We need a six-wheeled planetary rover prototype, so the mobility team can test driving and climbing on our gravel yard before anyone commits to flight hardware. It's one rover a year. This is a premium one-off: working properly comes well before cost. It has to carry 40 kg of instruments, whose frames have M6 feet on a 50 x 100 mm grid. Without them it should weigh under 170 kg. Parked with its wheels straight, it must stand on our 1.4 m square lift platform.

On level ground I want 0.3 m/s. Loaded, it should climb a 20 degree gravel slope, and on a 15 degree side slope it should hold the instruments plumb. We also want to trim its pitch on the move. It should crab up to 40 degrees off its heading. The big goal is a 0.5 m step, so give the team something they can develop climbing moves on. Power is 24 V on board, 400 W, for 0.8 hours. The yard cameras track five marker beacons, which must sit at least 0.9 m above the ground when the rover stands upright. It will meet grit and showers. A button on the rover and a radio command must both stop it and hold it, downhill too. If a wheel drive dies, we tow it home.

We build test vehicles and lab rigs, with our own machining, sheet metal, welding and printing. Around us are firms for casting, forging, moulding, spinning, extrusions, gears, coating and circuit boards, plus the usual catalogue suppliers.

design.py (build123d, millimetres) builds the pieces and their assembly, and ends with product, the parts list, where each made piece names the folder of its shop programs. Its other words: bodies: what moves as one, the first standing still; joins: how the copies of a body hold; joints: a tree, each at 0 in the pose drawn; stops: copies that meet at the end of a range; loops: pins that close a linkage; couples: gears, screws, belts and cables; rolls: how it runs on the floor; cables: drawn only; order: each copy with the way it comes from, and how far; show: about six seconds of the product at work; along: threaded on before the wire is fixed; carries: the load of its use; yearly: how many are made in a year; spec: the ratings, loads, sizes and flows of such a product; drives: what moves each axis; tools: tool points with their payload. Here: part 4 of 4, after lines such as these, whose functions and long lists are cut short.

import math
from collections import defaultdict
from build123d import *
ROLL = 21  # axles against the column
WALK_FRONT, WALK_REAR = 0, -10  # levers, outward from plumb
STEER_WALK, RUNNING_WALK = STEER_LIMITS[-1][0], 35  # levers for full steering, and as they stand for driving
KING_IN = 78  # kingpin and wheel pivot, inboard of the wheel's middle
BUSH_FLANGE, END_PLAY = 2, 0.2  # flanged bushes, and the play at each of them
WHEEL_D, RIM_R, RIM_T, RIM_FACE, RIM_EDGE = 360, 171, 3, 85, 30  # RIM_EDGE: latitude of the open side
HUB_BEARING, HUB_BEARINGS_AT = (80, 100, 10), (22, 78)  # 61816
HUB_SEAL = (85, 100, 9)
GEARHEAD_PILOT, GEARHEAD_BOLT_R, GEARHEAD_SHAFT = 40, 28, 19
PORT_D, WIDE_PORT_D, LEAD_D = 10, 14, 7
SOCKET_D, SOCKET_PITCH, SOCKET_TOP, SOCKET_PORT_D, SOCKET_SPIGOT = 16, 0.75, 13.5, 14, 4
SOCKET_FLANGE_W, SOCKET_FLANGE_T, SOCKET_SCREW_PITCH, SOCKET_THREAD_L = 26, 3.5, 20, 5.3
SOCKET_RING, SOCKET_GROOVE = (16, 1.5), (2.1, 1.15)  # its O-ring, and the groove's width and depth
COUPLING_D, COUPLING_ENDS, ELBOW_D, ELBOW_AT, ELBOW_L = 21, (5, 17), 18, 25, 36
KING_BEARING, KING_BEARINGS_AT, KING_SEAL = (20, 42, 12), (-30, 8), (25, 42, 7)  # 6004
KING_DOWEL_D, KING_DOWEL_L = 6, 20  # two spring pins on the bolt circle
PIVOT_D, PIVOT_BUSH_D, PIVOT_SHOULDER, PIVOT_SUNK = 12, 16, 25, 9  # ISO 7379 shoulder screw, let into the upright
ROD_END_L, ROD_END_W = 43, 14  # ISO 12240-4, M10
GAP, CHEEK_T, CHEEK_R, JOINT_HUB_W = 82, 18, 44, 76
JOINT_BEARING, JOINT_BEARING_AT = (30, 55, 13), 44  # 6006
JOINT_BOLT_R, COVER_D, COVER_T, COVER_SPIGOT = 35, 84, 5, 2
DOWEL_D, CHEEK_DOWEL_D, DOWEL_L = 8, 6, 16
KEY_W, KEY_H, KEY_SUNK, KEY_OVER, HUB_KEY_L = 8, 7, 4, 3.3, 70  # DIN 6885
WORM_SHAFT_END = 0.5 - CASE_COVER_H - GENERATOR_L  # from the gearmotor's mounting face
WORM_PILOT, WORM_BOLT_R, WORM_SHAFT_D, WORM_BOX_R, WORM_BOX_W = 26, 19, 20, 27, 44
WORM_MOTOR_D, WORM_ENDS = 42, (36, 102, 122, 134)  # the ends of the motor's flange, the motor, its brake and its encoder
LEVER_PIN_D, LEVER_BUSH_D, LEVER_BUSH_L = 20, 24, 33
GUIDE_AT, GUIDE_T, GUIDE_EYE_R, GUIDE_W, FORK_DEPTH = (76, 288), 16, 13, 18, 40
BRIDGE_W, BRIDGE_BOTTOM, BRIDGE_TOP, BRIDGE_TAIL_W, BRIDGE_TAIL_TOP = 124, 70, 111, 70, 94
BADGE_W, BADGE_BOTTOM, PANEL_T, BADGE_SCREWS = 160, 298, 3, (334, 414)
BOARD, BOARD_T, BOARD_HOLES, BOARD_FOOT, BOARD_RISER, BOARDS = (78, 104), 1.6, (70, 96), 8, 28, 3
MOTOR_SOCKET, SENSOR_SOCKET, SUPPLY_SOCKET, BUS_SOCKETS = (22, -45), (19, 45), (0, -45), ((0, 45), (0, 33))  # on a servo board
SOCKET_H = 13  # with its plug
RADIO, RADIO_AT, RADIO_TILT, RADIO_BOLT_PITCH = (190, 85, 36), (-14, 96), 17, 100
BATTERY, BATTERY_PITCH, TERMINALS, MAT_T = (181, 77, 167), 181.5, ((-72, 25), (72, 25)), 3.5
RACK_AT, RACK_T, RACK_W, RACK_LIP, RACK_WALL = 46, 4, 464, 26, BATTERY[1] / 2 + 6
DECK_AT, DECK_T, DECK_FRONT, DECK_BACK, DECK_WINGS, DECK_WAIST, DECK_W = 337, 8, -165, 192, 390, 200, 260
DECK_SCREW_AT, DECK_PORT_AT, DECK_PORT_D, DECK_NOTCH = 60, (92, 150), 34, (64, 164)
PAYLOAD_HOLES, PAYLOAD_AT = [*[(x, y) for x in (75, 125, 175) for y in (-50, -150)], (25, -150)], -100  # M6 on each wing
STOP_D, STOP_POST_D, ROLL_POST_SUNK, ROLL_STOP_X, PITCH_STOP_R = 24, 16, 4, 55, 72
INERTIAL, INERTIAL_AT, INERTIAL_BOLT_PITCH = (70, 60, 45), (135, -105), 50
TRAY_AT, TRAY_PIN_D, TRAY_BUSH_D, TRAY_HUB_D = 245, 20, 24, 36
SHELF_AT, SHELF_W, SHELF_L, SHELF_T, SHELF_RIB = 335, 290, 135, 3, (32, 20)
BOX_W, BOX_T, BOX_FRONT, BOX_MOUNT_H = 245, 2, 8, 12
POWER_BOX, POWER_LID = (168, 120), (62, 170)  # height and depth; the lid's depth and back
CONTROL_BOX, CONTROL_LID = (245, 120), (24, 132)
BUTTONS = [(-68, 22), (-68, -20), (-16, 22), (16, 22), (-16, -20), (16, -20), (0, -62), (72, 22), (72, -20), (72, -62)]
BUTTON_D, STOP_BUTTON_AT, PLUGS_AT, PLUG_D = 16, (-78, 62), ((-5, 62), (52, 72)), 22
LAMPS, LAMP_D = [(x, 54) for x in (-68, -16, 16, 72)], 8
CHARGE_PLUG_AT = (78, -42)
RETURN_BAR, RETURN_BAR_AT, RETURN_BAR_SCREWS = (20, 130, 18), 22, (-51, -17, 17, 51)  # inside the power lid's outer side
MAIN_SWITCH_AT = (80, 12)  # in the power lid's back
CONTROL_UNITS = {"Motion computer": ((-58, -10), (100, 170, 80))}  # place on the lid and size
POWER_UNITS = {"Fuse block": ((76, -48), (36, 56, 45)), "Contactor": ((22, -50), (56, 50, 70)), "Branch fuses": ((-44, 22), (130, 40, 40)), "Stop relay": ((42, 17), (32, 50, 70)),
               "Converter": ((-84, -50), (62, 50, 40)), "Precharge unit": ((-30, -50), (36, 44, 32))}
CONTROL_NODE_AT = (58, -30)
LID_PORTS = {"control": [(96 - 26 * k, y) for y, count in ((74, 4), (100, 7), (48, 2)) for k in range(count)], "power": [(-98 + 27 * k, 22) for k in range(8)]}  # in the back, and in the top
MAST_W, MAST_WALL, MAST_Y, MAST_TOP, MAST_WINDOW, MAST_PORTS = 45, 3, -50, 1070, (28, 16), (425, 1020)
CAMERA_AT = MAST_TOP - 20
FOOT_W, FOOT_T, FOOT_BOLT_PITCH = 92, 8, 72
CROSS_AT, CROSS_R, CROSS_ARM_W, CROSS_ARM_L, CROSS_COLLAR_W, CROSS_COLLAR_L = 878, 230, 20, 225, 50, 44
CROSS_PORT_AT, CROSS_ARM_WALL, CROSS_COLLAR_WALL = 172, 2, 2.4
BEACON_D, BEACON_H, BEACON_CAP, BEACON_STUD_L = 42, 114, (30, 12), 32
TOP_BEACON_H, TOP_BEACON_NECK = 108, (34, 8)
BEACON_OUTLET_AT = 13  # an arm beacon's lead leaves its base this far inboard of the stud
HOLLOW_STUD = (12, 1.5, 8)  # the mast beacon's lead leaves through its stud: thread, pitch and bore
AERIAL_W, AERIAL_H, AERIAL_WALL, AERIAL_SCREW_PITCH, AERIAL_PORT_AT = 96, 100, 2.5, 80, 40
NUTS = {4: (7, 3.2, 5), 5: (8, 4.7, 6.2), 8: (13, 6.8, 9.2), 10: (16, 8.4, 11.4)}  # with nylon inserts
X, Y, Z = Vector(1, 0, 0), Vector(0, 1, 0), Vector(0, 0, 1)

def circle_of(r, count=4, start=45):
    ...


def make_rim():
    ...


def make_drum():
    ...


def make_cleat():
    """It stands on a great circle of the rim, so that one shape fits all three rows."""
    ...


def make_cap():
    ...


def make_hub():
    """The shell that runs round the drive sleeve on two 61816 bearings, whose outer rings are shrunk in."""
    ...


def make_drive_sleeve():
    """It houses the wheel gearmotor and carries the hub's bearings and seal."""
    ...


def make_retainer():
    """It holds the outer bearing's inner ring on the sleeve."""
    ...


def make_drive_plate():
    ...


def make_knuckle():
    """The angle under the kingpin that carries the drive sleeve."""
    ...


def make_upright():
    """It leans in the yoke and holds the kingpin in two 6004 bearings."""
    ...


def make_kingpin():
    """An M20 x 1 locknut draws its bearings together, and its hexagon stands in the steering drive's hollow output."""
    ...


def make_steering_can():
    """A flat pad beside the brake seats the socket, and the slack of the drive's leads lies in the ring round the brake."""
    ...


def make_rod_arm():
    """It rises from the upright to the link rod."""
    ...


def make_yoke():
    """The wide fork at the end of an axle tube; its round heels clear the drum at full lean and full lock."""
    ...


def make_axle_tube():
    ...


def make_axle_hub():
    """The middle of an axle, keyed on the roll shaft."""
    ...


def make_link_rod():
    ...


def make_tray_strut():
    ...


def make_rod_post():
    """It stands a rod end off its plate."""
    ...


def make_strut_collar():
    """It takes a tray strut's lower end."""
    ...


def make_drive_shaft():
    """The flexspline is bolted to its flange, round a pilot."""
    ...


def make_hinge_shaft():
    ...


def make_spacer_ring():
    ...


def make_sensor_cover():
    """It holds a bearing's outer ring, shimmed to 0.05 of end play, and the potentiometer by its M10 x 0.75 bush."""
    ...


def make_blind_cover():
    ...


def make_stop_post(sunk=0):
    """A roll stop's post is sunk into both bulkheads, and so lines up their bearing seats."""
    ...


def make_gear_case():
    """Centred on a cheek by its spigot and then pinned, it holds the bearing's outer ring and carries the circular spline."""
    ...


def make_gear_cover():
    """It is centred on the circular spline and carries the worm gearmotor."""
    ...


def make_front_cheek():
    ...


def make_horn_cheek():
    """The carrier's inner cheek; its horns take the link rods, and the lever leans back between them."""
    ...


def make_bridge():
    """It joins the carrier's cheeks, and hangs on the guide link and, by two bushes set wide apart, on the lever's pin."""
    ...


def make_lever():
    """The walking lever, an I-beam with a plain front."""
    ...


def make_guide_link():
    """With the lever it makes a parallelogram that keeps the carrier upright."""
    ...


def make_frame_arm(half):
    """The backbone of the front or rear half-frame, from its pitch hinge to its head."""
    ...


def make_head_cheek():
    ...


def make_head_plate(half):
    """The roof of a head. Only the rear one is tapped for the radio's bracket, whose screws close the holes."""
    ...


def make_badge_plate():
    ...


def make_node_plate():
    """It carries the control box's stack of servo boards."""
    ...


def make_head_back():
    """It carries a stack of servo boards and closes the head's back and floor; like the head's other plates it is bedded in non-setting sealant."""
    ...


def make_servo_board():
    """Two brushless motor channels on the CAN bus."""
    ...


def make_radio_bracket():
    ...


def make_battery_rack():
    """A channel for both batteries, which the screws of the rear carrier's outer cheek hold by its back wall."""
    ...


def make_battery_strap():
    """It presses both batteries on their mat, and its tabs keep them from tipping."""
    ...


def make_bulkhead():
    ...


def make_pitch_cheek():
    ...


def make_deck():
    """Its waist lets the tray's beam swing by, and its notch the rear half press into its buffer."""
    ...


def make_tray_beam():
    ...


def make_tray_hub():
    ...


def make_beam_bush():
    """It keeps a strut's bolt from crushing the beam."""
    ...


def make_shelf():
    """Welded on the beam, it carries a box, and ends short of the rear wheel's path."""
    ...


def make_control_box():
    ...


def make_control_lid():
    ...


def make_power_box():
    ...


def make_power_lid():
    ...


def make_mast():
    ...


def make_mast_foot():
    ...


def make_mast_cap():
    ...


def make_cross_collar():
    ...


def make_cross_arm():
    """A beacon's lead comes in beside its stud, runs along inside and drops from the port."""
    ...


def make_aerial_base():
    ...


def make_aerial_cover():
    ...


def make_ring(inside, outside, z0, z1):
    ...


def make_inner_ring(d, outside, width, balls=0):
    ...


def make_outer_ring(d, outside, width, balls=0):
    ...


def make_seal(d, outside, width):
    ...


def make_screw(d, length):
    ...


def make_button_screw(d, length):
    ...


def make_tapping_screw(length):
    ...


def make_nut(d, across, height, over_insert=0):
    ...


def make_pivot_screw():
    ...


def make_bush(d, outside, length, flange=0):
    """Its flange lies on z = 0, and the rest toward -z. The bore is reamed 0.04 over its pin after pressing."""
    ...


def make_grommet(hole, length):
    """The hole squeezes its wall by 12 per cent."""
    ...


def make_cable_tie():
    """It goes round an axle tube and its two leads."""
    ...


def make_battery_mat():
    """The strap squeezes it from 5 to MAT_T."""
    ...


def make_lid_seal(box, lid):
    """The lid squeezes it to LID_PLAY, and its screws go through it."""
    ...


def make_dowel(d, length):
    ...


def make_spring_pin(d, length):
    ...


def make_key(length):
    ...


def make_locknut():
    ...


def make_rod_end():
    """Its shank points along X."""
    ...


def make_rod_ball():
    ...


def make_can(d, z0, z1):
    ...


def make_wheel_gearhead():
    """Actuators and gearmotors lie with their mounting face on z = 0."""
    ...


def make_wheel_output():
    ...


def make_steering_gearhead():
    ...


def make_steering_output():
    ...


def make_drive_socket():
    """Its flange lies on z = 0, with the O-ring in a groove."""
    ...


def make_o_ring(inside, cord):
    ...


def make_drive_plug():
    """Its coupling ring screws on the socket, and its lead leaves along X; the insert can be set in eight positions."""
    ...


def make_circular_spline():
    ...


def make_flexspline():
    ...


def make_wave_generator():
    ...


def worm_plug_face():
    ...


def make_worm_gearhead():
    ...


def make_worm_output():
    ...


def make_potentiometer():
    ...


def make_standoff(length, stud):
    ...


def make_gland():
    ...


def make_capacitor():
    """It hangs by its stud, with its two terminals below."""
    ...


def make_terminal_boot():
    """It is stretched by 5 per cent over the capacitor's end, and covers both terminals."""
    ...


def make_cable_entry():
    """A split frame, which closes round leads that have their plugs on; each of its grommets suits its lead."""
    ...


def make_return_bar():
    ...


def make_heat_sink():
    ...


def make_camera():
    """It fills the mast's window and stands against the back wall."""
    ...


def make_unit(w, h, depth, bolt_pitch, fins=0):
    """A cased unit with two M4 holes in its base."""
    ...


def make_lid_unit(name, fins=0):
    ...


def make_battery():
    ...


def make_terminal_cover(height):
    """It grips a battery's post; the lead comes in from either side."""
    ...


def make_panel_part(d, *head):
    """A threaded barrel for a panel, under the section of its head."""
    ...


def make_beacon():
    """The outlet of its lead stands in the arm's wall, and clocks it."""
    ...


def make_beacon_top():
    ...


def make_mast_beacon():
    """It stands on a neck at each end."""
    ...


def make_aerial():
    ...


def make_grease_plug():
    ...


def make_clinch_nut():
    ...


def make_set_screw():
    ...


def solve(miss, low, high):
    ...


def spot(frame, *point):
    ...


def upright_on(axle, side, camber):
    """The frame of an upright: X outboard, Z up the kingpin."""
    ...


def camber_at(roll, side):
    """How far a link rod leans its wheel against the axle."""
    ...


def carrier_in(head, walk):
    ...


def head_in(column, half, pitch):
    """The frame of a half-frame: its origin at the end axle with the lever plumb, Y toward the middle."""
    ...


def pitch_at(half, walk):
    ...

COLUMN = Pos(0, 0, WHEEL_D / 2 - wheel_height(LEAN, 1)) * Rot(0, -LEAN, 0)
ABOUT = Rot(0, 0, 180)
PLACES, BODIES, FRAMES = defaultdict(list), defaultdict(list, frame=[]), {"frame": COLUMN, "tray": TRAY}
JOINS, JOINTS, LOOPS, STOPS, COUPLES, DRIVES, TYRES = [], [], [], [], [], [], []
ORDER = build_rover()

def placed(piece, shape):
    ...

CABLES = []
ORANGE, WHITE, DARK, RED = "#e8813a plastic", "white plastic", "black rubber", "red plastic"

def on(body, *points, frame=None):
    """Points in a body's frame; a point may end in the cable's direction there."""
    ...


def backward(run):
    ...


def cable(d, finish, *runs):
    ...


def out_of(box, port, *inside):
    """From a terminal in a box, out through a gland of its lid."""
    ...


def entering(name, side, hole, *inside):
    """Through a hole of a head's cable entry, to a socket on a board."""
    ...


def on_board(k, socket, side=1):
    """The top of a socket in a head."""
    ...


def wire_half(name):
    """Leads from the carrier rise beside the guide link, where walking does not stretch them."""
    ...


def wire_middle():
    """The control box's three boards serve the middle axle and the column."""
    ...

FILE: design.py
def wire_mast():
    arms = ((0, [(158, -44, 743), (152, -10, 640), (129, 90, 543), (45, 234, 550)], [(-224, 296, 244), (-310, 236, 254)]),
            (90, [(-50, 96, 770), (-70, 124, 680)], [(-208, 292, 262), (-288, 328, 160), (-358, 282, 208), (-348, 212, 254)]),
            (270, [(-14, -160, 730), (-56, -40, 680), (-114, 104, 648)], [(-273, 300, 270), (-346, 316, 220), (-380, 244, 244)]),
            (180, [(-190, -20, 750), (-226, 116, 680)], [(-337, 308, 269), (-394, 332, 192), (-430, 286, 204), (-404, 202, 254)]))
    for k, (angle, hanging, loop) in enumerate(arms):
        x, arm = LID_PORTS["control"][7 + k][0], COLUMN * Pos(0, MAST_Y, CROSS_AT) * Rot(0, 0, angle)
        outlet = (CROSS_R - BEACON_OUTLET_AT, 0, CROSS_ARM_W / 2 - CROSS_ARM_WALL, (-3, 0, -4))
        cable(6, ORANGE, on("frame", outlet, (CROSS_PORT_AT + 28, 0, 0, -X), (CROSS_PORT_AT + 16, 0, 0, -X), (CROSS_PORT_AT - 0.5, 0, -9, (-2, 0, -3)), (CROSS_PORT_AT - 12, 0, -44, -Z), frame=arm), on("frame", *hanging),
              on("tray", *loop), backward(out_of("control", 7 + k, (x - 4, 75, 34, Y) if k else (-8, 66, 28, (1, 3, 0)))))
    # Aerial, camera and mast beacon share a plug, and their leads rise inside the mast
    low, high, wall = *MAST_PORTS, MAST_Y + MAST_W / 2

    def into_mast(x, above=0):
        return (on("tray", (PLUGS_AT[0][0] - SHELF_AT - above, PLUGS_AT[0][1] + x, 329, Z), (-298, 112 + x, 384 - x + 2 * above), (-219, 168 + x, 330 - 1.5 * x + 3 * above))
                + on("frame", (-46 + 1.5 * x, 101, 478 + 2 * above), (x, wall + 6, low + above, -Y), (x, wall - 2, low + above, -Y), (x, MAST_Y + above - 6, low + 28, Z)))

    cable(5, DARK, into_mast(-2.5), on("frame", (-2.5, MAST_Y, high - 40, Z), (0, wall - 1, high, (0, 3, 2)), (0, MAST_Y + AERIAL_PORT_AT, high + 36, Z)),
          on("frame", (0, AERIAL_PORT_AT, -4, Z), (0, AERIAL_PORT_AT, 8, Z), (0, 36, 28), frame=FRAMES["aerial"]))
    cable(4, DARK, into_mast(2.5), on("frame", (2.5, MAST_Y, high - 40, Z), (2.5, MAST_Y - 8, CAMERA_AT - MAST_WINDOW[1] / 2, Z)))
    beside = -(MAST_W / 2 - MAST_WALL + MAST_WINDOW[0] / 2) / 2  # between the camera and the wall
    cable(3, ORANGE, into_mast(0.5, 3.7), on("frame", (-8, MAST_Y + 8, low + 120), (beside, MAST_Y, high - 40, Z), (beside, MAST_Y, CAMERA_AT, Z), (-9.5, MAST_Y, CAMERA_AT + 12, (3, 0, 2)),
                                             (-2, MAST_Y, MAST_TOP + 1, (1, 0, 4)), (0, MAST_Y, MAST_TOP + FOOT_T + TOP_BEACON_NECK[1], Z)))


def wire_supply():
    def from_unit(port, top):
        return out_of("power", port, (LID_PORTS["power"][port][0], top, 22, Y))

    def post(side, outward, heading):
        x, y = TERMINALS[0]
        return on("rear carrier", (side * (BATTERY_PITCH / 2 - outward * x), -y, RACK_T + MAT_T + BATTERY[2] + 7.5, heading), frame=FRAMES["rack"])

    # Batteries in series, to the main switch and the return bar
    cable(LEAD_D, RED, post(-1, -1, X), post(1, -1, X))
    cable(LEAD_D, ORANGE, out_of("power", 6, (MAIN_SWITCH_AT[0] - 4, MAIN_SWITCH_AT[1] + 9, 20, (-1, 3, 0))), on("tray", (373, 183, 277), (280, 236, 262), (170, 246, 196)),
          on("rear half", (-104, 196, 300), (-108, 110, 236)), on("rear carrier", (-113, 84, 141), (-105, 10, 129), (-101, -45, 160), (-99, -72, 234), (-122, -126, 232)), post(-1, 1, -X))
    cable(LEAD_D, ORANGE, out_of("power", 7, (106, 52, 22, (-1, 1, 0))), on("tray", (391, 196, 277), (286, 250, 251), (176, 258, 188)),
          on("rear half", (-114, 196, 300), (-118, 110, 236)), on("rear carrier", (-122, 84, 140), (-112, 6, 136), (-85, -45, 178), (-42, -75, 236), (60, -127, 234)), post(1, 1, X))
    # Supply and bus to both heads, from the top of the power box
    supply, bus = ((26, 37, 364), on_board(0, SUPPLY_SOCKET)), ((26, 44, 406), on_board(0, BUS_SOCKETS[0]))
    cable(LEAD_D, ORANGE, from_unit(0, 42), on("tray", (216, 156, 272), (166, 170, 258), (146, 140, 196), (166, 70, 112), (145, 3, 43), (106, -45, 24)),
          on("frame", (80, -130, 270)), on("front half", (94, 120, 330), (94, 61, 372)), entering("front", 1, 1, *supply))
    cable(LEAD_D, ORANGE, from_unit(1, 42), on("tray", (234, 166, 284), (160, 182, 268), (136, 146, 200), (156, 70, 116), (141, -4, 67), (106, -46, 33)),
          on("frame", (76, -132, 286)), on("front half", (90, 126, 344), (93, 59, 396)), entering("front", 1, 0, *bus))
    cable(LEAD_D, ORANGE, from_unit(2, 42), on("tray", (297, 177, 275), (266, 216, 263), (216, 206, 236), (150, 220, 240)),
          on("rear half", (-60, 160, 400), (41, 121, 378), (99, 78, 378)), entering("rear", 1, 1, *supply))
    cable(LEAD_D, ORANGE, from_unit(3, 42), on("tray", (328, 178, 280), (281, 223, 282), (216, 224, 276), (140, 226, 256)),
          on("rear half", (-60, 160, 416), (41, 121, 402), (99, 78, 402)), entering("rear", 1, 0, *bus))
    # Supply, bus and stop loop to the control box and the radio
    cable(9.5, ORANGE, from_unit(4, 42), on("tray", (330, 166, 290), (250, 190, 300), (150, 198, 292), (31, 209, 285), (-129, 149, 332), (-249, 80, 372),
                                            (PLUGS_AT[1][0] - SHELF_AT, PLUGS_AT[1][1], 329, -Z)))
    cable(6, ORANGE, from_unit(5, 42), on("tray", (377, 179, 268), (341, 236, 231), (262, 266, 270), (160, 276, 250)),
          on("rear half", (-100, 130, 463), (-85, 55, 479)), on("rear half", (-80, -RADIO[2] / 2, 40, Y), frame=FRAMES["radio"]))
    cable(6, "#efb48a plastic", on("rear half", (35, 20, 576), (-51, 10, 651), (-136, -10, 735), (-179, -30, 834), (-185, -50, 942), (-212, -70, 998), (-315, -100, 1057)))
    cable(5, WHITE, on("rear half", (-52, 10, 549), (-84, 0, 572), (-116, -10, 579)))


def wire_boxes():
    """Short leads between the units and panel parts."""
    power, control = FRAMES["power lid"], FRAMES["control lid"]

    def top(unit, x=0, y=0):
        at, size = POWER_UNITS[unit]
        return (at[0] + x, at[1] + y, BOX_T + size[2])

    for d, finish, *points in ((5, RED, (*MAIN_SWITCH_AT, 26), (82, -4, 47), top("Fuse block", 8, 18)), (5, RED, top("Fuse block", -6, -18), (58, -64, 70), top("Contactor", 14, -16)),
                               (5, RED, top("Contactor", -14, 14), (1, -5, 74), top("Branch fuses", 40, -8)), (5, DARK, top("Branch fuses", 54, 14), (44, 56, 56), (106, 40, 28)),
                               (4, RED, top("Fuse block", 6, -22), (40, -74, 92), (-50, -68, 78), top("Converter", 16, -14)), (4, RED, top("Converter", -10, 14), (-94, -14, 58), top("Branch fuses", -50, -8)),
                               (3, RED, top("Fuse block", -8, 20), (61, -20, 77), top("Stop relay", 6, -16)),  # stop loop, 2 A
                               (4, RED, top("Fuse block", 0, 10), (61, -14, 96), top("Stop relay", 8, 6)),  # stop line, 7.5 A
                               (4, RED, top("Stop relay", -6, 14), (8, 28, 78), top("Branch fuses", 24, 4)),
                               (3, RED, top("Fuse block", -8, -6), (56, -42, 92), (0, -20, 90), (-32, 4, 70), top("Branch fuses", 0, -4)),  # board logic, 3 A
                               (3, RED, top("Stop relay", -8, -4), (6, 0, 94), top("Precharge unit", -6, 14)), (3, RED, top("Precharge unit", 4, -10), (-23, -58, 72), top("Contactor", -18, -8)),
                               (4, RED, (BOX_W / 2 - 26, CHARGE_PLUG_AT[1], POWER_LID[1] - CHARGE_PLUG_AT[0], -X), top("Fuse block", 0, 4))):
        cable(d, finish, on("tray", *points, frame=power))

    def inner_end(x, y):
        return (x, CONTROL_BOX[0] / 2 - 26, CONTROL_LID[1] - y, -Y)

    def socket(k, at):
        return (CONTROL_NODE_AT[0] + at[0], CONTROL_NODE_AT[1] + at[1], BOX_T + PANEL_T + BOARD_FOOT + BOARD_T + k * (BOARD_RISER + BOARD_T) + SOCKET_H)

    behind, computer = CONTROL_LID[1] - BOX_FRONT - 28, (-90, 50, 82, -Z)
    cable(3, WHITE, on("tray", *[(*BUTTONS[k], behind) for k in (7, 8, 9, 6, 5, 3, 2, 4, 1, 0)], computer, frame=control))
    cable(3, WHITE, on("tray", *[(*at, behind) for at in LAMPS[::-1]], computer, frame=control))
    for x, y in (STOP_BUTTON_AT, *PLUGS_AT):
        cable(4, RED, on("tray", inner_end(x, y), (min(x, -8), 75 if x < 0 else 56, CONTROL_LID[1] - y, -Y if x < 10 else -X), frame=control))
    cable(3, RED, on("tray", inner_end(*STOP_BUTTON_AT), (-56, 78, 86), (30, 84, 80), inner_end(*PLUGS_AT[1])[:3], frame=control))
    cable(LEAD_D, RED, on("tray", inner_end(*PLUGS_AT[1]), (48, 50, 89), (44, -40, 103), socket(2, SUPPLY_SOCKET), frame=control))
    cable(3, WHITE, on("tray", inner_end(*PLUGS_AT[1]), (84, 41, 68), socket(2, BUS_SOCKETS[1]), frame=control))
    cable(4, WHITE, on("tray", (-8, 34, 32, X), (35, 29, 39), socket(0, BUS_SOCKETS[0]), frame=control))


wire_half("front")
wire_half("rear")
wire_middle()
wire_mast()
wire_supply()
wire_boxes()

# ---------------------------------------------------------------- pieces

ALU, SHEET, STEEL, STAINLESS = "aluminium 6061-T6", "aluminium 5052-H32", "alloy steel 42CrMo4", "stainless steel 303"
PALE = "#c9ccc4 paint"
MADE = {
    "Rim": (SHEET, "#dcdcd8 paint"), "Drum": (SHEET, PALE), "Cleat": (SHEET, "#4a4c50 paint"), "Cap": (SHEET, "white paint"),
    "Axle tube": (ALU, "#26282c paint"), "Steering can": (ALU, "#e6e0c8 paint"), "Badge plate": (SHEET, "white paint"), "Radio bracket": (SHEET, "#26282c paint"),
    "Control box": (SHEET, "#a2b4be paint"), "Control lid": (SHEET, "#a2b4be paint"), "Power box": (SHEET, "white paint"), "Power lid": (SHEET, "white paint"),
    "Aerial cover": ("ASA", "white plastic"), "Servo board": ("FR4", "green plastic"),
    "Drive plate": ("aluminium 7075-T6", "aluminium"), "Stop post": (STEEL, PALE), "Roll stop post": (STEEL, PALE), "Retainer": ("stainless steel 304", "stainless steel"),
    **dict.fromkeys(("Kingpin", "Drive shaft", "Hinge shaft"), (STEEL, "blackened steel")),
    **dict.fromkeys(("Link rod", "Tray strut", "Rod post", "Spacer ring"), (STAINLESS, "stainless steel")),
    **dict.fromkeys(("Hub", "Drive sleeve"), (ALU, "aluminium")),
    **dict.fromkeys(("Shelf", "Battery rack", "Battery strap", "Node plate", "Head back", "Aerial base"), (SHEET, PALE)),
    **dict.fromkeys(("Knuckle", "Upright", "Rod arm", "Yoke", "Axle hub", "Strut collar", "Sensor cover", "Blind cover", "Gear case", "Gear cover",
                     "Front cheek", "Horn cheek", "Bridge", "Lever", "Guide link", "Frame arm", "Long frame arm", "Head cheek", "Head plate", "Bulkhead", "Pitch cheek", "Deck",
                     "Tray beam", "Tray hub", "Beam bush", "Mast", "Mast foot", "Mast cap", "Cross collar", "Cross arm", "Front head plate"), (ALU, PALE)),
}


def thread(male, d, pitch, z0, z1, at=(0, 0)):
    return {"male": male, "d": d, "pitch": pitch, "from": [*at, z0], "to": [*at, z1]}


def bought(name, finish, grams, *threads, material="steel"):
    return {"bought": name, "finish": finish, "material": material, "grams": grams, **({"threads": list(threads)} if threads else {})}


def cased(name, finish, grams, bolt_pitch):
    return bought(name, finish, grams, *[thread(False, 4, 0.7, 0, 9, (s * bolt_pitch / 2, 0)) for s in (1, -1)], material="aluminium")


def on_lid(piece, name, finish, grams):
    return {piece: cased(name, finish, grams, {**CONTROL_UNITS, **POWER_UNITS}[piece][1][0] - 16)}


WHEEL_UNIT = "flat brushless actuator 24 V 100 W, strain wave size 20, 160:1, with brake, Hall sensors and 500-line encoder"
STEERING_UNIT = "flat brushless actuator 24 V 30 W, strain wave size 17, 120:1, with brake, Hall sensors, encoder and output potentiometer"
WORM_UNIT = "geared brushless motor 24 V 60 W, self-locking worm stage 38:1, with brake, Hall sensors and encoder"
WAVE_UNIT = "strain wave gear set size 32, 100:1, 433 N m repeated and 841 N m momentary peak"
DRIVE_CONNECTOR = "sealed keyed hybrid connector M16 with crimp contacts, 3 poles of 10 A and 12 of 3 A"
SENSOR_UNIT, ROD_END_UNIT, BEACON_UNIT = "sealed rotary potentiometer 10k", "rod end M10 female, ISO 12240-4", "LED marker beacon 12 V 2 W, its lead through its base"
BLACK, BRIGHT, BRONZE, RUBBER = "black paint", "stainless steel", "phosphor bronze", "black rubber"

BOUGHT = {
    "Wheel gearhead": bought(WHEEL_UNIT, BRIGHT, 800, *[thread(False, 5, 0.8, 0, -10, at) for at in circle_of(GEARHEAD_BOLT_R)]),
    "Wheel motor": bought(WHEEL_UNIT, BLACK, 480), "Wheel brake": bought(WHEEL_UNIT, "zinc steel", 130), "Wheel encoder": bought(WHEEL_UNIT, "black plastic", 20),
    "Wheel gearhead shaft": bought(WHEEL_UNIT, BRIGHT, 110),
    "Steering gearhead": bought(STEERING_UNIT, BRIGHT, 470), "Steering motor": bought(STEERING_UNIT, BLACK, 240), "Steering brake": bought(STEERING_UNIT, "zinc steel", 100),
    "Steering encoder": bought(STEERING_UNIT, "black plastic", 15), "Steering gearhead shaft": bought(STEERING_UNIT, BRIGHT, 60),
    "Drive socket": bought(f"{DRIVE_CONNECTOR}: socket with flange 26x26", "nickel", 25, thread(True, SOCKET_D, SOCKET_PITCH, SOCKET_TOP, SOCKET_FLANGE_T), material="brass"),
    "Drive plug": bought(f"{DRIVE_CONNECTOR}: angled plug", BLACK, 50, thread(False, SOCKET_D, SOCKET_PITCH, COUPLING_ENDS[0], SOCKET_TOP), material="zinc"),
    "Socket O-ring": {"bought": "ORING 16x1.5", "material": "rubber EPDM", "finish": RUBBER},
    "Worm gearhead": bought(WORM_UNIT, PALE, 450, *[thread(False, 5, 0.8, 0, 9, at) for at in circle_of(WORM_BOLT_R)],
                            {"male": False, "d": 12, "pitch": 1.5, "from": worm_plug_face().position, "to": spot(worm_plug_face(), 0, 0, -7)}, material="aluminium"),
    "Worm motor": bought(WORM_UNIT, BLACK, 480), "Levelling motor": bought(WORM_UNIT, PALE, 480), "Worm brake": bought(WORM_UNIT, BLACK, 110), "Worm encoder": bought(WORM_UNIT, "grey plastic", 15),
    "Worm gearhead shaft": bought(WORM_UNIT, BRIGHT, 130, thread(False, 5, 0.8, WORM_SHAFT_END, WORM_SHAFT_END + 14)),
    "Circular spline": bought(WAVE_UNIT, "steel", 440), "Flexspline": bought(WAVE_UNIT, "steel", 90), "Wave generator": bought(WAVE_UNIT, "steel", 360),
    "Potentiometer": bought(SENSOR_UNIT, "black plastic", 80, thread(True, 10, 0.75, 0, -COVER_T), material="aluminium"), "Potentiometer spindle": bought(SENSOR_UNIT, BRIGHT, 7),
    "61816 inner ring": bought("ball bearing 61816-2RS C3 80x100x10", BRIGHT, 60), "61816 outer ring": bought("ball bearing 61816-2RS C3 80x100x10", BRIGHT, 90),
    "6006 inner ring": bought("ball bearing 6006-2RS 30x55x13", BRIGHT, 42), "6006 outer ring": bought("ball bearing 6006-2RS 30x55x13", BRIGHT, 76),
    "6004 inner ring": {"bought": "BEARING 6004"}, "6004 outer ring": {"bought": "BEARING 6004"},
    "Hub seal": bought("radial shaft seal 85x100x9 NBR", RUBBER, 25, material="rubber NBR"), "Kingpin seal": bought("radial shaft seal 25x42x7 NBR", RUBBER, 8, material="rubber NBR"),
    "Locknut": bought("shaft locknut KM4, M20x1", "blackened steel", 20, thread(False, 20, 1, 0, 6)),
    "Pivot bush": bought("flanged bronze bush 12x16x12, flange 20x2", BRONZE, 11, material=BRONZE), "Guide bush": bought("bronze bush 12x16x16", BRONZE, 12, material=BRONZE),
    "Lever bush": bought("flanged bronze bush with graphite plugs 20x24x35, flange 28x2", BRONZE, 45, material=BRONZE), "Tray bush": bought("flanged bronze bush 20x24x20, flange 28x2", BRONZE, 30, material=BRONZE),
    "Pivot screw": bought("shoulder screw ISO 7379 12x25, M10", BRIGHT, 46, thread(True, 10, 1.5, -PIVOT_SHOULDER, -PIVOT_SHOULDER - 16)),
    "Dowel": bought("coiled spring pin ISO 8748 8x16, heavy duty", "blackened steel", 4.6, material="spring steel"),
    "Knuckle pin": bought("stainless coiled spring pin ISO 8748 6x20, heavy duty", BRIGHT, 3.3, material="stainless spring steel 301"),
    "Screw M8x12": {"bought": "ISO4762 M8x12 class 12.9", "finish": "blackened steel"}, "Screw M5x30": {"bought": "ISO4762 M5x30 class 12.9, zinc flake", "finish": "zinc steel"},
    "Button screw M5x16": {"bought": "ISO7380 M5x16 class 10.9, zinc flake", "finish": "zinc steel"},
    "Short dowel": {"bought": "ISO2338 6x16"}, "Guide pin": {"bought": "ISO2338 12x100"}, "Short guide pin": {"bought": "ISO2338 12x70"},
    "Lever pin": bought("hardened and ground dowel pin ISO 8734 20x120", "steel", 295), "Tray pin": {"bought": "ISO2338 20x120"},
    "Rod end": bought(ROD_END_UNIT, BRIGHT, 62, {"male": False, "d": 10, "pitch": 1.5, "from": [ROD_END_L, 0, 0], "to": [ROD_END_L - 21, 0, 0]}), "Rod end ball": bought(ROD_END_UNIT, BRIGHT, 14),
    "Hub key": bought("parallel key DIN 6885 A 8x7x70", "steel", 30), "Jam nut": {"bought": "ISO4035 M10", "finish": BRIGHT},
    "End washer": bought("shaft end washer 5.5x20x2", "zinc steel", 5), "Wide washer": bought("washer ISO 7093 8.4x24x2", BRIGHT, 6),
    **{f"{colour} grease plug": bought(f"filler plug M12x1.5, {colour.lower()}", finish, 12, thread(True, 12, 1.5, 0, -6), material="PA6") for colour, finish in (("Red", "#c8404a plastic"), ("Grey", "grey plastic"))},
    "Stop sleeve": bought("polyurethane buffer sleeve 16x24x60, 95 Shore A", RUBBER, 18, material="TPU"), "Box spacer": bought("spacer 20x12, bore 5.5", "black anodised aluminium", 9, material="aluminium"),
    **{piece: bought(f"hexagon standoff M3x{length}, male and female", "brass", length / 6, thread(True, 3, 0.5, 0, -stud), thread(False, 3, 0.5, length, length - 6.5), material="brass")
       for piece, length, stud in (("Board foot", BOARD_FOOT, PANEL_T), ("Board riser", BOARD_RISER, 6))},
    **{piece: bought(f"cable grommet {size}", RUBBER, grams, material="rubber EPDM") for piece, size, grams in (("Grommet", "7x10x5", 0.4), ("Wide grommet", "11x14x3.5", 0.5), ("Deck grommet", "31x34x9", 2.5))},
    "Cable tie": bought("cable tie 4.8x300", "#8e9094 plastic", 1.8, material="PA6"),
    "Battery mat": bought("self-adhesive soft EPDM foam mat 360x70x5", RUBBER, 18, material="foam"),
    **dict.fromkeys(("Control lid seal", "Power lid seal"), bought("self-adhesive closed-cell EPDM foam tape 16x1.5", RUBBER, 3, material="foam")),
    "Cable entry": bought("split cable entry frame 96x68, IP65, with its gasket and five grommets", "light grey plastic", 45, material="PA6"),
    "Terminal boot": bought("insulating boot for a 50 mm capacitor", RUBBER, 12, material="rubber EPDM"),
    "Terminal cover": bought("insulating cover for a battery terminal", RUBBER, 5, material="rubber EPDM"),
    "Terminal fuse": bought("bolt-on battery terminal fuse 32 V 60 A in its rubber cover", RUBBER, 35, material="rubber EPDM"),
    "Gland": {"bought": "GLAND M16", "finish": "light grey plastic"}, "Clinch nut M5": {"bought": "CLINCH M5"},
    "Capacitor": bought("electrolytic capacitor 22000 uF 63 V, stud M8", "black plastic", 300, thread(True, 8, 1.25, 0, 16), material="aluminium"),
    "Camera": bought("sealed board camera 5 V 1 W with wide-angle lens", BLACK, 40, thread(False, 4, 0.7, 0, 9), material="aluminium"),
    "Radio": cased("radio modem 12 V 10 W with remote stop contact", "white paint", 800, RADIO_BOLT_PITCH),
    "Inertial unit": cased("two-axis inclinometer and heading gyro 12 V 3 W", PALE, 400, INERTIAL_BOLT_PITCH),
    **on_lid("Motion computer", "motion computer 5 V 15 W with CAN, camera input and watchdog relay", "aluminium", 1200),
    **on_lid("Fuse block", "fuse block 32 V, six ways: main fuse 40 A, stop line 7.5 A, stop loop 2 A, board logic 3 A, converter 5 A, charger 10 A", "black plastic", 160),
    **on_lid("Contactor", "contactor 24 V 80 A with coil diode", "black plastic", 450),
    **on_lid("Precharge unit", "precharge unit 24 V with 10 ohm 25 W resistor and reverse-polarity diode, which frees the contactor's coil at 90 % of the supply", "aluminium", 120),
    **on_lid("Branch fuses", "distribution block 32 V: fuses 3 x 20 A for the drives and 3 x 3 A for the stop lines, terminals for the other cores", "black plastic", 190),
    **on_lid("Stop relay", "two-channel emergency stop relay 24 V with three force-guided contacts of 8 A", "yellow plastic", 200),
    **on_lid("Converter", "isolated DC converter 24 V to 12 V and 5 V, 60 W", "black anodised aluminium", 280),
    "Return bar": bought("earth and return bar 100 A with ten screw terminals", "brass", 150, *[thread(False, 4, 0.7, 0, -9, (0, y)) for y in RETURN_BAR_SCREWS], material="brass"),
    "Heat sink": bought("extruded heat sink 156x36x30", "white paint", 135, material="aluminium"),
    "Main switch": bought("sealed rotary battery isolator 22 mm 32 V 100 A", "black plastic", 90, thread(True, 22, 1, 0, -12), material="PA6"),
    "Lamp": bought("sealed LED indicator 8 mm 5 V", "#e0d070 plastic", 4, thread(True, 8, 0.75, 0, -12), material="PC"),
    "Battery": bought("sealed lead battery 12 V 22 Ah", "#c4c6c8 plastic", 6300, material="ABS"),
    "Button": bought("sealed push button 16 mm 24 V, IP67 with its gasket", "#34464c plastic", 18, thread(True, 16, 1, 0, -12), material="PA6"),
    "Stop button": bought("sealed emergency stop button 22 mm 24 V, IP65 with its gasket, latching, with two break contacts", "red plastic", 50, thread(True, 22, 1, 0, -12), material="PA6"),
    "Plug": bought("sealed keyed circular connector 22 mm with its gasket, 4 poles of 20 A and 8 of 3 A", "black plastic", 60, thread(True, 22, 1, 0, -12), material="PA6"),
    "Charging socket": bought("sealed charging socket 22 mm 24 V 10 A with gasket and cap", "black plastic", 35, thread(True, 22, 1, 0, -12), material="PA6"),
    **{f"Nut M{d}x{pitch:g}": bought(f"panel nut M{d}x{pitch:g}", "nickel", grams, thread(False, d, pitch, 0, height), material="brass") for d, pitch, height, grams in ((8, 0.75, 2, 0.7), (16, 1, 3, 2.5), (22, 1, 4, 6), (16, 1.5, 4, 4))},
    "Beacon": bought(BEACON_UNIT, "#4a3620 plastic", 150, thread(True, 8, 1.25, 0, -BEACON_STUD_L), material="PC"), "Beacon top": bought(BEACON_UNIT, "white plastic", 10, material="PC"),
    "Mast beacon": bought("stacking LED marker beacon 12 V 2 W, its lead through a hollow M12 stud", "#8a5a3a plastic", 220, thread(True, *HOLLOW_STUD[:2], 0, -FOOT_T),
                          thread(False, 8, 1.25, TOP_BEACON_H, TOP_BEACON_H - 16), material="PC"),
    "Aerial": cased("satellite navigation aerial and receiver 12 V 1 W", "grey plastic", 180, 56),
    "Tapping screw": {"bought": "TAPPING 3.5x9.5", "finish": BRIGHT}, "Long tapping screw": {"bought": "TAPPING 3.5x13", "finish": BRIGHT},
}
# Screws in tapped holes, the kingpins' locknuts and the potentiometers' bushes are set with medium threadlocker
STANDARDS = {"Screw": "ISO4762", "Button screw": "ISO7380", "Set screw": "ISO4026", "Nut": "ISO10511", "Washer": "ISO7089"}


def piece_entry(name):
    if name in MADE:
        return {"folder": name.lower().replace(" ", "_"), "material": MADE[name][0], "finish": MADE[name][1]}
    kind, _, size = name.rpartition(" ")
    return BOUGHT.get(name) or {"bought": f"{STANDARDS[kind]} {size}", "finish": BRIGHT}


def half_stance(column, half, walk, roll):
    """The pitch at which a half-frame's lower wheel just clears the ground."""
    wheels = [upright_on(Rot(0, roll, 0), s, camber_at(roll, s)) for s in (1, -1)]
    return solve(lambda pitch: min(spot(carrier_in(head_in(column, half, pitch), walk) * wheel, KING_IN, 0, 0).Z for wheel in wheels) - WHEEL_D / 2 - 5, -20, 20)


def stance(seconds, roll, front=WALK_FRONT, rear=WALK_REAR, front_tilt=0, rear_tilt=0):
    return {"seconds": seconds, "steady": True, "move": {
        "roll": roll, "front walking": front - WALK_FRONT, "rear walking": rear - WALK_REAR, "front levelling": front_tilt, "rear levelling": rear_tilt,
        "lengthwise levelling": round(pitch_at("front", WALK_FRONT) - half_stance(COLUMN, "front", front, ROLL + front_tilt), 1),
        "free pitch": round(pitch_at("rear", WALK_REAR) - half_stance(COLUMN * ABOUT, "rear", rear, -ROLL - rear_tilt), 1)}}


def steering(seconds, *angles):
    return {"seconds": seconds, "move": {f"{axle} {side} steering": angle for axle, angle in zip(("front", "middle", "rear"), angles) for side in ("left", "right")}}


SHOW = [stance(0.8, 240), *[stance(0.25, 240, walk) for walk in (15, 30, 45)], *[stance(0.25, 240 + 45 * k, 45 - 15 * k, WALK_REAR + 16 * k) for k in (1, 2, 3)],
        *[stance(0.25, 375, 0, WALK_REAR + 16 * k) for k in (2, 1, 0)], *[stance(0.25, 375 + 40 * k, 5 * k, WALK_REAR + 12 * k, -4 * k) for k in (1, 2, 3)],
        stance(0.3, 560, 20, 26), stance(0.25, 600, RUNNING_WALK, RUNNING_WALK), steering(0.5, 30, 10, -30), steering(0.7, -30, -10, 30), steering(0.4, 0, 0, 0),
        stance(0.25, 640, 20, 26), *[stance(0.25, 800 - 35 * k, 5 * k, WALK_REAR + 12 * k, 0, -3 * k) for k in (3, 2, 1, 0)]]


if __name__ == "__main__":
    assembly = Compound(children=[
        *placed("Bulkhead", make_bulkhead()),  # Bulkhead
        *placed("Pitch cheek", make_pitch_cheek()),  # Pitch cheek
        *placed("Stop post", make_stop_post()),  # Stop post
        *placed("Roll stop post", make_stop_post(ROLL_POST_SUNK)),  # Roll stop post
        *placed("Axle hub", make_axle_hub()),  # Axle hub
        *placed("Axle tube", make_axle_tube()),  # Axle tube
        *placed("Strut collar", make_strut_collar()),  # Strut collar
        *placed("Yoke", make_yoke()),  # Yoke
        *placed("Upright", make_upright()),  # Upright
        *placed("Kingpin", make_kingpin()),  # Kingpin
        *placed("Steering can", make_steering_can()),  # Steering can
        *placed("Rod arm", make_rod_arm()),  # Rod arm
        *placed("Hub", make_hub()),  # Hub
        *placed("Drive sleeve", make_drive_sleeve()),  # Drive sleeve
        *placed("Retainer", make_retainer()),  # Retainer
        *placed("Drive plate", make_drive_plate()),  # Drive plate
        *placed("Knuckle", make_knuckle()),  # Knuckle
        *placed("Link rod", make_link_rod()),  # Link rod
        *placed("Rod post", make_rod_post()),  # Rod post
        *placed("Hinge shaft", make_hinge_shaft()),  # Hinge shaft
        *placed("Spacer ring", make_spacer_ring()),  # Spacer ring
        *placed("Sensor cover", make_sensor_cover()),  # Sensor cover
        *placed("Blind cover", make_blind_cover()),  # Blind cover
        *placed("Frame arm", make_frame_arm("front")),  # Frame arm
        *placed("Long frame arm", make_frame_arm("rear")),  # Long frame arm
        *placed("Guide link", make_guide_link()),  # Guide link
        *placed("Head cheek", make_head_cheek()),  # Head cheek
        *placed("Lever", make_lever()),  # Lever
        *placed("Drive shaft", make_drive_shaft()),  # Drive shaft
        *placed("Gear case", make_gear_case()),  # Gear case
        *placed("Gear cover", make_gear_cover()),  # Gear cover
        *placed("Node plate", make_node_plate()),  # Node plate
        *placed("Head back", make_head_back()),  # Head back
        *placed("Servo board", make_servo_board()),  # Servo board

        *placed("Head plate", make_head_plate("rear")),  # Head plate
        *placed("Front head plate", make_head_plate("front")),  # Front head plate
        *placed("Badge plate", make_badge_plate()),  # Badge plate
        *placed("Bridge", make_bridge()),  # Bridge
        *placed("Horn cheek", make_horn_cheek()),  # Horn cheek
        *placed("Front cheek", make_front_cheek()),  # Front cheek
        *placed("Radio bracket", make_radio_bracket()),  # Radio bracket
        *placed("Battery rack", make_battery_rack()),  # Battery rack
        *placed("Tray beam", make_tray_beam()),  # Tray beam
        *placed("Tray hub", make_tray_hub()),  # Tray hub
        *placed("Shelf", make_shelf()),  # Shelf
        *placed("Beam bush", make_beam_bush()),  # Beam bush
        *placed("Tray strut", make_tray_strut()),  # Tray strut
        *placed("Control box", make_control_box()),  # Control box
        *placed("Control lid", make_control_lid()),  # Control lid
        *placed("Battery strap", make_battery_strap()),  # Battery strap
        *placed("Power box", make_power_box()),  # Power box
        *placed("Power lid", make_power_lid()),  # Power lid
        *placed("Deck", make_deck()),  # Deck
        *placed("Mast", make_mast()),  # Mast
        *placed("Mast foot", make_mast_foot()),  # Mast foot
        *placed("Mast cap", make_mast_cap()),  # Mast cap
        *placed("Cross collar", make_cross_collar()),  # Cross collar
        *placed("Cross arm", make_cross_arm()),  # Cross arm
        *placed("Aerial base", make_aerial_base()),  # Aerial base
        *placed("Aerial cover", make_aerial_cover()),  # Aerial cover
        *placed("Rim", make_rim()),  # Rim
        *placed("Drum", make_drum()),  # Drum
        *placed("Cleat", make_cleat()),  # Cleat
        *placed("Cap", make_cap()),  # Cap
        *placed("Stop sleeve", make_ring(STOP_POST_D + 0.05, STOP_D, 0, GAP - 22)),  # Stop sleeve
        *placed("Set screw M6x8", make_set_screw()),  # Set screw M6x8
        *placed("Pivot bush", make_bush(PIVOT_D, PIVOT_BUSH_D, 10, BUSH_FLANGE)),  # Pivot bush
        *placed("Cable tie", make_cable_tie()),  # Cable tie
        *placed("6004 inner ring", make_inner_ring(*KING_BEARING)),  # 6004 inner ring
        *placed("6004 outer ring", make_outer_ring(*KING_BEARING)),  # 6004 outer ring
        *placed("Kingpin seal", make_seal(*KING_SEAL)),  # Kingpin seal
        *placed("Locknut", make_locknut()),  # Locknut
        *placed("Steering gearhead", make_steering_gearhead()),  # Steering gearhead
        *placed("Steering motor", make_can(58, 32, 57)),  # Steering motor
        *placed("Steering brake", make_can(38, 57, 75)),  # Steering brake
        *placed("Steering encoder", make_can(34, 75, 84)),  # Steering encoder
        *placed("Steering gearhead shaft", make_steering_output()),  # Steering gearhead shaft
        *placed("Socket O-ring", make_o_ring(*SOCKET_RING)),  # Socket O-ring
        *placed("Drive socket", make_drive_socket()),  # Drive socket
        *placed("Drive plug", make_drive_plug()),  # Drive plug
        *placed("Grommet", make_grommet(PORT_D, 5)),  # Grommet
        *placed("61816 inner ring", make_inner_ring(*HUB_BEARING)),  # 61816 inner ring
        *placed("61816 outer ring", make_outer_ring(*HUB_BEARING)),  # 61816 outer ring
        *placed("Hub seal", make_seal(*HUB_SEAL)),  # Hub seal
        *placed("Wheel gearhead", make_wheel_gearhead()),  # Wheel gearhead
        *placed("Wheel motor", make_can(68, -77, -45)),  # Wheel motor
        *placed("Wheel brake", make_can(44, -92, -77)),  # Wheel brake
        *placed("Wheel encoder", make_can(36, -98, -92)),  # Wheel encoder
        *placed("Wheel gearhead shaft", make_wheel_output()),  # Wheel gearhead shaft
        *placed("Pivot screw", make_pivot_screw()),  # Pivot screw
        *placed("Washer M10", make_ring(10.5, 20, 0, 2)),  # Washer M10
        *placed("Jam nut", make_nut(10, 16, 5)),  # Jam nut
        *placed("Rod end", make_rod_end()),  # Rod end
        *placed("Rod end ball", make_rod_ball()),  # Rod end ball
        *placed("Hub key", make_key(HUB_KEY_L)),  # Hub key
        *placed("6006 inner ring", make_inner_ring(*JOINT_BEARING, balls=4)),  # 6006 inner ring
        *placed("6006 outer ring", make_outer_ring(*JOINT_BEARING, balls=4)),  # 6006 outer ring
        *placed("Potentiometer", make_potentiometer()),  # Potentiometer
        *placed("Potentiometer spindle", make_can(5.96, -18, 11.9)),  # Potentiometer spindle
        *placed("Guide bush", make_bush(PIVOT_D, PIVOT_BUSH_D, GUIDE_T)),  # Guide bush
        *placed("Guide pin", make_dowel(PIVOT_D, 100)),  # Guide pin
        *placed("Lever bush", make_bush(LEVER_PIN_D, LEVER_BUSH_D, LEVER_BUSH_L, BUSH_FLANGE)),  # Lever bush
        *placed("Dowel", make_spring_pin(DOWEL_D, DOWEL_L)),  # Dowel
        *placed("Knuckle pin", make_spring_pin(KING_DOWEL_D, KING_DOWEL_L)),  # Knuckle pin
        *placed("Short dowel", make_dowel(CHEEK_DOWEL_D, DOWEL_L)),  # Short dowel
        *placed("Circular spline", make_circular_spline()),  # Circular spline
        *placed("Flexspline", make_flexspline()),  # Flexspline
        *placed("Wave generator", make_wave_generator()),  # Wave generator
        *placed("End washer", make_ring(5.5, 20, 0, 2)),  # End washer
        *placed("Worm gearhead", make_worm_gearhead()),  # Worm gearhead
        *placed("Worm motor", make_can(WORM_MOTOR_D, *WORM_ENDS[:2])),  # Worm motor
        *placed("Levelling motor", make_can(WORM_MOTOR_D, *WORM_ENDS[:2])),  # Levelling motor
        *placed("Worm brake", make_can(40, *WORM_ENDS[1:3])),  # Worm brake
        *placed("Worm encoder", make_can(34, *WORM_ENDS[2:])),  # Worm encoder
        *placed("Worm gearhead shaft", make_worm_output()),  # Worm gearhead shaft
        *placed("Red grease plug", make_grease_plug()),  # Red grease plug
        *placed("Board foot", make_standoff(BOARD_FOOT, PANEL_T)),  # Board foot
        *placed("Board riser", make_standoff(BOARD_RISER, 6)),  # Board riser
        *placed("Capacitor", make_capacitor()),  # Capacitor
        *placed("Terminal boot", make_terminal_boot()),  # Terminal boot
        *placed("Cable entry", make_cable_entry()),  # Cable entry
        *placed("Gland", make_gland()),  # Gland
        *placed("Lever pin", make_dowel(LEVER_PIN_D, 120)),  # Lever pin
        *placed("Short guide pin", make_dowel(PIVOT_D, BRIDGE_TAIL_W)),  # Short guide pin
        *placed("Radio", make_unit(RADIO[0], RADIO[2], RADIO[1], RADIO_BOLT_PITCH)),  # Radio
        *placed("Battery mat", make_battery_mat()),  # Battery mat
        *placed("Tray bush", make_bush(TRAY_PIN_D, TRAY_BUSH_D, 18, BUSH_FLANGE)),  # Tray bush
        *placed("Tray pin", make_dowel(TRAY_PIN_D, 120)),  # Tray pin
        *placed("Grey grease plug", make_grease_plug()),  # Grey grease plug
        *placed("Clinch nut M5", make_clinch_nut()),  # Clinch nut M5
        *placed("Button", make_panel_part(BUTTON_D, (10, 0), (10, 3, 1), (6.5, 3), (6.5, 10, 1), (0, 10))),  # Button
        *placed("Nut M16x1", make_nut(16, 19, 3)),  # Nut M16x1
        *placed("Lamp", make_panel_part(LAMP_D, (5.5, 0), (5.5, 2), (3.5, 2), (3.5, 5, 1.5), (0, 5))),  # Lamp
        *placed("Nut M8x0.75", make_nut(8, 10, 2)),  # Nut M8x0.75
        *placed("Stop button", make_panel_part(PLUG_D, (14, 0), (14, 8), (9, 8), (9, 16), (17, 16), (17, 27, 5), (0, 27))),  # Stop button
        *placed("Nut M22x1", make_nut(22, 26, 4)),  # Nut M22x1
        *placed("Plug", make_panel_part(PLUG_D, (15, 0), (15, 16), (12.5, 16), (12.5, 34), (8, 44), (0, 44))),  # Plug
        *placed("Nut M16x1.5", make_nut(16, 20, 4)),  # Nut M16x1.5
        *placed("Control lid seal", make_lid_seal(CONTROL_BOX, CONTROL_LID)),  # Control lid seal
        *placed("Power lid seal", make_lid_seal(POWER_BOX, POWER_LID)),  # Power lid seal
        *placed("Motion computer", make_lid_unit("Motion computer", 8)),  # Motion computer
        *placed("Tapping screw", make_tapping_screw(9.5)),  # Tapping screw
        *placed("Box spacer", make_ring(5.5, 20, 0, BOX_MOUNT_H)),  # Box spacer
        *placed("Battery", make_battery()),  # Battery
        *placed("Terminal cover", make_terminal_cover(14)),  # Terminal cover
        *placed("Charging socket", make_panel_part(PLUG_D, (14, 0), (14, 8, 2), (0, 8))),  # Charging socket
        *placed("Contactor", make_lid_unit("Contactor")),  # Contactor
        *placed("Fuse block", make_lid_unit("Fuse block")),  # Fuse block
        *placed("Branch fuses", make_lid_unit("Branch fuses")),  # Branch fuses
        *placed("Stop relay", make_lid_unit("Stop relay")),  # Stop relay
        *placed("Precharge unit", make_lid_unit("Precharge unit")),  # Precharge unit
        *placed("Return bar", make_return_bar()),  # Return bar
        *placed("Heat sink", make_heat_sink()),  # Heat sink
        *placed("Main switch", make_panel_part(PLUG_D, (15, 0), (15, 4, 1), (11, 4), (11, 14, 2), (0, 14))),  # Main switch
        *placed("Converter", make_lid_unit("Converter", 8)),  # Converter
        *placed("Terminal fuse", make_terminal_cover(26)),  # Terminal fuse
        *placed("Inertial unit", make_unit(*INERTIAL, INERTIAL_BOLT_PITCH)),  # Inertial unit
        *placed("Wide grommet", make_grommet(WIDE_PORT_D, 3.5)),  # Wide grommet
        *placed("Deck grommet", make_grommet(DECK_PORT_D, DECK_T + 1)),  # Deck grommet
        *placed("Camera", make_camera()),  # Camera
        *placed("Beacon", make_beacon()),  # Beacon
        *placed("Beacon top", make_beacon_top()),  # Beacon top
        *placed("Wide washer", make_ring(8.4, 24, 0, 2)),  # Wide washer
        *placed("Mast beacon", make_mast_beacon()),  # Mast beacon
        *placed("Aerial", make_aerial()),  # Aerial
        *placed("Long tapping screw", make_tapping_screw(13)),  # Long tapping screw
        *placed("Button screw M4x10", make_button_screw(4, 10)),  # Button screw M4x10
        *placed("Button screw M4x12", make_button_screw(4, 12)),  # Button screw M4x12
        *placed("Button screw M4x14", make_button_screw(4, 14)),  # Button screw M4x14
        *placed("Button screw M5x12", make_button_screw(5, 12)),  # Button screw M5x12
        *placed("Button screw M5x16", make_button_screw(5, 16)),  # Button screw M5x16
        *placed("Button screw M6x10", make_button_screw(6, 10)),  # Button screw M6x10
        *placed("Button screw M6x20", make_button_screw(6, 20)),  # Button screw M6x20
        *placed("Button screw M8x16", make_button_screw(8, 16)),  # Button screw M8x16
        *placed("Button screw M8x30", make_button_screw(8, 30)),  # Button screw M8x30
        *placed("Button screw M8x35", make_button_screw(8, 35)),  # Button screw M8x35
        *placed("Button screw M10x30", make_button_screw(10, 30)),  # Button screw M10x30
        *placed("Button screw M10x45", make_button_screw(10, 45)),  # Button screw M10x45
        *placed("Nut M4", make_nut(4, *NUTS[4])),  # Nut M4
        *placed("Nut M5", make_nut(5, *NUTS[5])),  # Nut M5
        *placed("Nut M8", make_nut(8, *NUTS[8])),  # Nut M8
        *placed("Nut M10", make_nut(10, *NUTS[10])),  # Nut M10
        *placed("Screw M3x6", make_screw(3, 6)),  # Screw M3x6
        *placed("Screw M3x8", make_screw(3, 8)),  # Screw M3x8
        *placed("Screw M4x14", make_screw(4, 14)),  # Screw M4x14
        *placed("Screw M5x16", make_screw(5, 16)),  # Screw M5x16
        *placed("Screw M5x20", make_screw(5, 20)),  # Screw M5x20
        *placed("Screw M5x30", make_screw(5, 30)),  # Screw M5x30
        *placed("Screw M6x12", make_screw(6, 12)),  # Screw M6x12
        *placed("Screw M6x16", make_screw(6, 16)),  # Screw M6x16
        *placed("Screw M6x20", make_screw(6, 20)),  # Screw M6x20
        *placed("Screw M6x30", make_screw(6, 30)),  # Screw M6x30
        *placed("Screw M8x12", make_screw(8, 12)),  # Screw M8x12
        *placed("Screw M8x30", make_screw(8, 30)),  # Screw M8x30
        *placed("Screw M10x75", make_screw(10, 75)),  # Screw M10x75
    ])

product = {
    "name": "Six-wheeled planetary rover demonstrator",
    "yearly": 1,
    "pieces": {name: piece_entry(name) for name in PLACES},
    "bodies": BODIES,
    "joins": JOINS,
    "joints": JOINTS,
    "loops": LOOPS,
    "stops": STOPS,
    "couples": COUPLES,
    "drives": DRIVES,
    # Supply rails
    #   24 V battery, 40 A: two 12 V 22 Ah batteries with a 60 A fuse in their series link; 7 mm single cores to the main switch and the return bar.
    #     The main switch feeds the fuse block: 40 A to the contactor, 7.5 A to the stop relay's contacts, 2 A to its own supply and loop,
    #     3 A to the boards' logic, 5 A to the converter, 10 A from the charging socket; each way has a lead of its own.
    #   24 V drives: only bridges, capacitors and a 78k divider a board hang on this rail, 10 mA in all. The precharge unit fills its 52 mF through 10 ohm
    #     (2.5 A at first), toward 97 % of the supply, and lets the 80 A contactor close at 90 %, after 1.4 s.
    #     With the batteries reversed its diode keeps the contactor open, and the stop relay, the converter and the boards' logic have diodes of their own.
    #     Behind the contactor each of the three board stacks has a 20 A fuse, which the controller keeps it under, and each board a 15 A fuse.
    #     One orange 7 mm cable carries it to each head, and the 9.5 mm one to the control box. In a stack its cores are spliced to one plug a board.
    #     A 22000 uF capacitor in each head smooths it; over 30 V a board stops feeding back and shorts its motor's phases.
    #   24 V stop line, 3 x 1.7 A: from the 7.5 A fuse, ahead of the contactor, by 4 mm leads over the stop relay's 8 A contacts to a 3 A fuse for each stack;
    #     it alone feeds the brakes and the gate drivers. With all 17 brakes open and the contactor's coil, the fuse carries 5.4 A, 72 % of its rating.
    #   24 V logic, 9 x 0.13 A: from the 3 A fuse, ahead of the stop relay and the contactor, to the boards' 5 V converters, which so run through precharge and stop.
    #     A second orange 7 mm cable of six cores carries stop line, logic and CAN bus to each head, where the bus ends in a resistor in the last plug.
    #     On each board a two-line suppressor beside the bus plugs guards the CAN pair.
    #   12 V, 2 A and 5 V, 4 A: from the 60 W converter, ahead of the contactor, to the computer, camera, lamps, radio, inertial unit, aerial and beacons.
    #     The power box has 8 W to shed.
    #   5 V, 0.5 A on each servo board, from the logic rail: its controllers, and through a self-resetting fuse its Hall sensors, encoders and potentiometers.
    # Drivers and inputs: nine servo boards, three to a stack, each with two channels. A channel has a 10 A three-phase bridge with its current measured at 0.25 V/A,
    #   a brake switch behind a 0.5 A self-resetting fuse, and inputs for Hall sensors, an encoder and a potentiometer.
    #   6 wheel motors (10 A peak), brakes (0.25 A), encoders: first or second board of their axle's stack, black 7 mm lead to the plug on the drive sleeve.
    #   6 steering motors (4 A peak), brakes, encoders, potentiometers: the other channel of their wheel's board, black 7 mm lead to the plug on the steering can.
    #   2 walking motors (7 A peak), brakes: third board of each head, white 6 mm lead; their encoders: white 4 mm lead.
    #   2 crosswise levelling motors (7 A peak), brakes, encoders: third board of each head, black 6 mm lead.
    #   Lengthwise levelling motor (7 A peak), brake, encoder: third board in the control box, black 6 mm lead.
    #   7 joint potentiometers: second or third board of the nearest stack, black 4 mm leads in the heads and white 4 and 5 mm leads on the column.
    #   Inertial unit (white 5 mm), aerial (black 5 mm), camera (black 4 mm), arm beacons (orange 6 mm), mast beacon (orange 3 mm),
    #     push buttons and lamps (white 3 mm): the motion computer. Aerial, camera and mast beacon take 4, 4 and 2 poles of the mast's plug.
    # Stop loop: the stop button, the radio's stop contact and the motion computer's watchdog relay lie in series at the stop relay's inputs.
    #   When it opens, the relay drops the contactor and the stop line. No motor can feed that line, so every brake closes, downhill too. There are no fans.
    "cables": CABLES,
    "rolls": {"along": [0, -1, 0], "wheels": TYRES},
    "tools": [{"on": "Deck-1", "at": spot(COLUMN, 0, PAYLOAD_AT, DECK_AT + DECK_T), "payload_kg": 40}],
    "order": ORDER,  # the cables go in before each lid, can and cover is closed
    "show": SHOW,
    "carries": [{"on": ["Deck-1"], "newtons": 400}],
    "spec": {"size": [1200, 1235, None], "grams": 150000, "volts": 24, "watts": 400, "run_hours": 0.8},
}
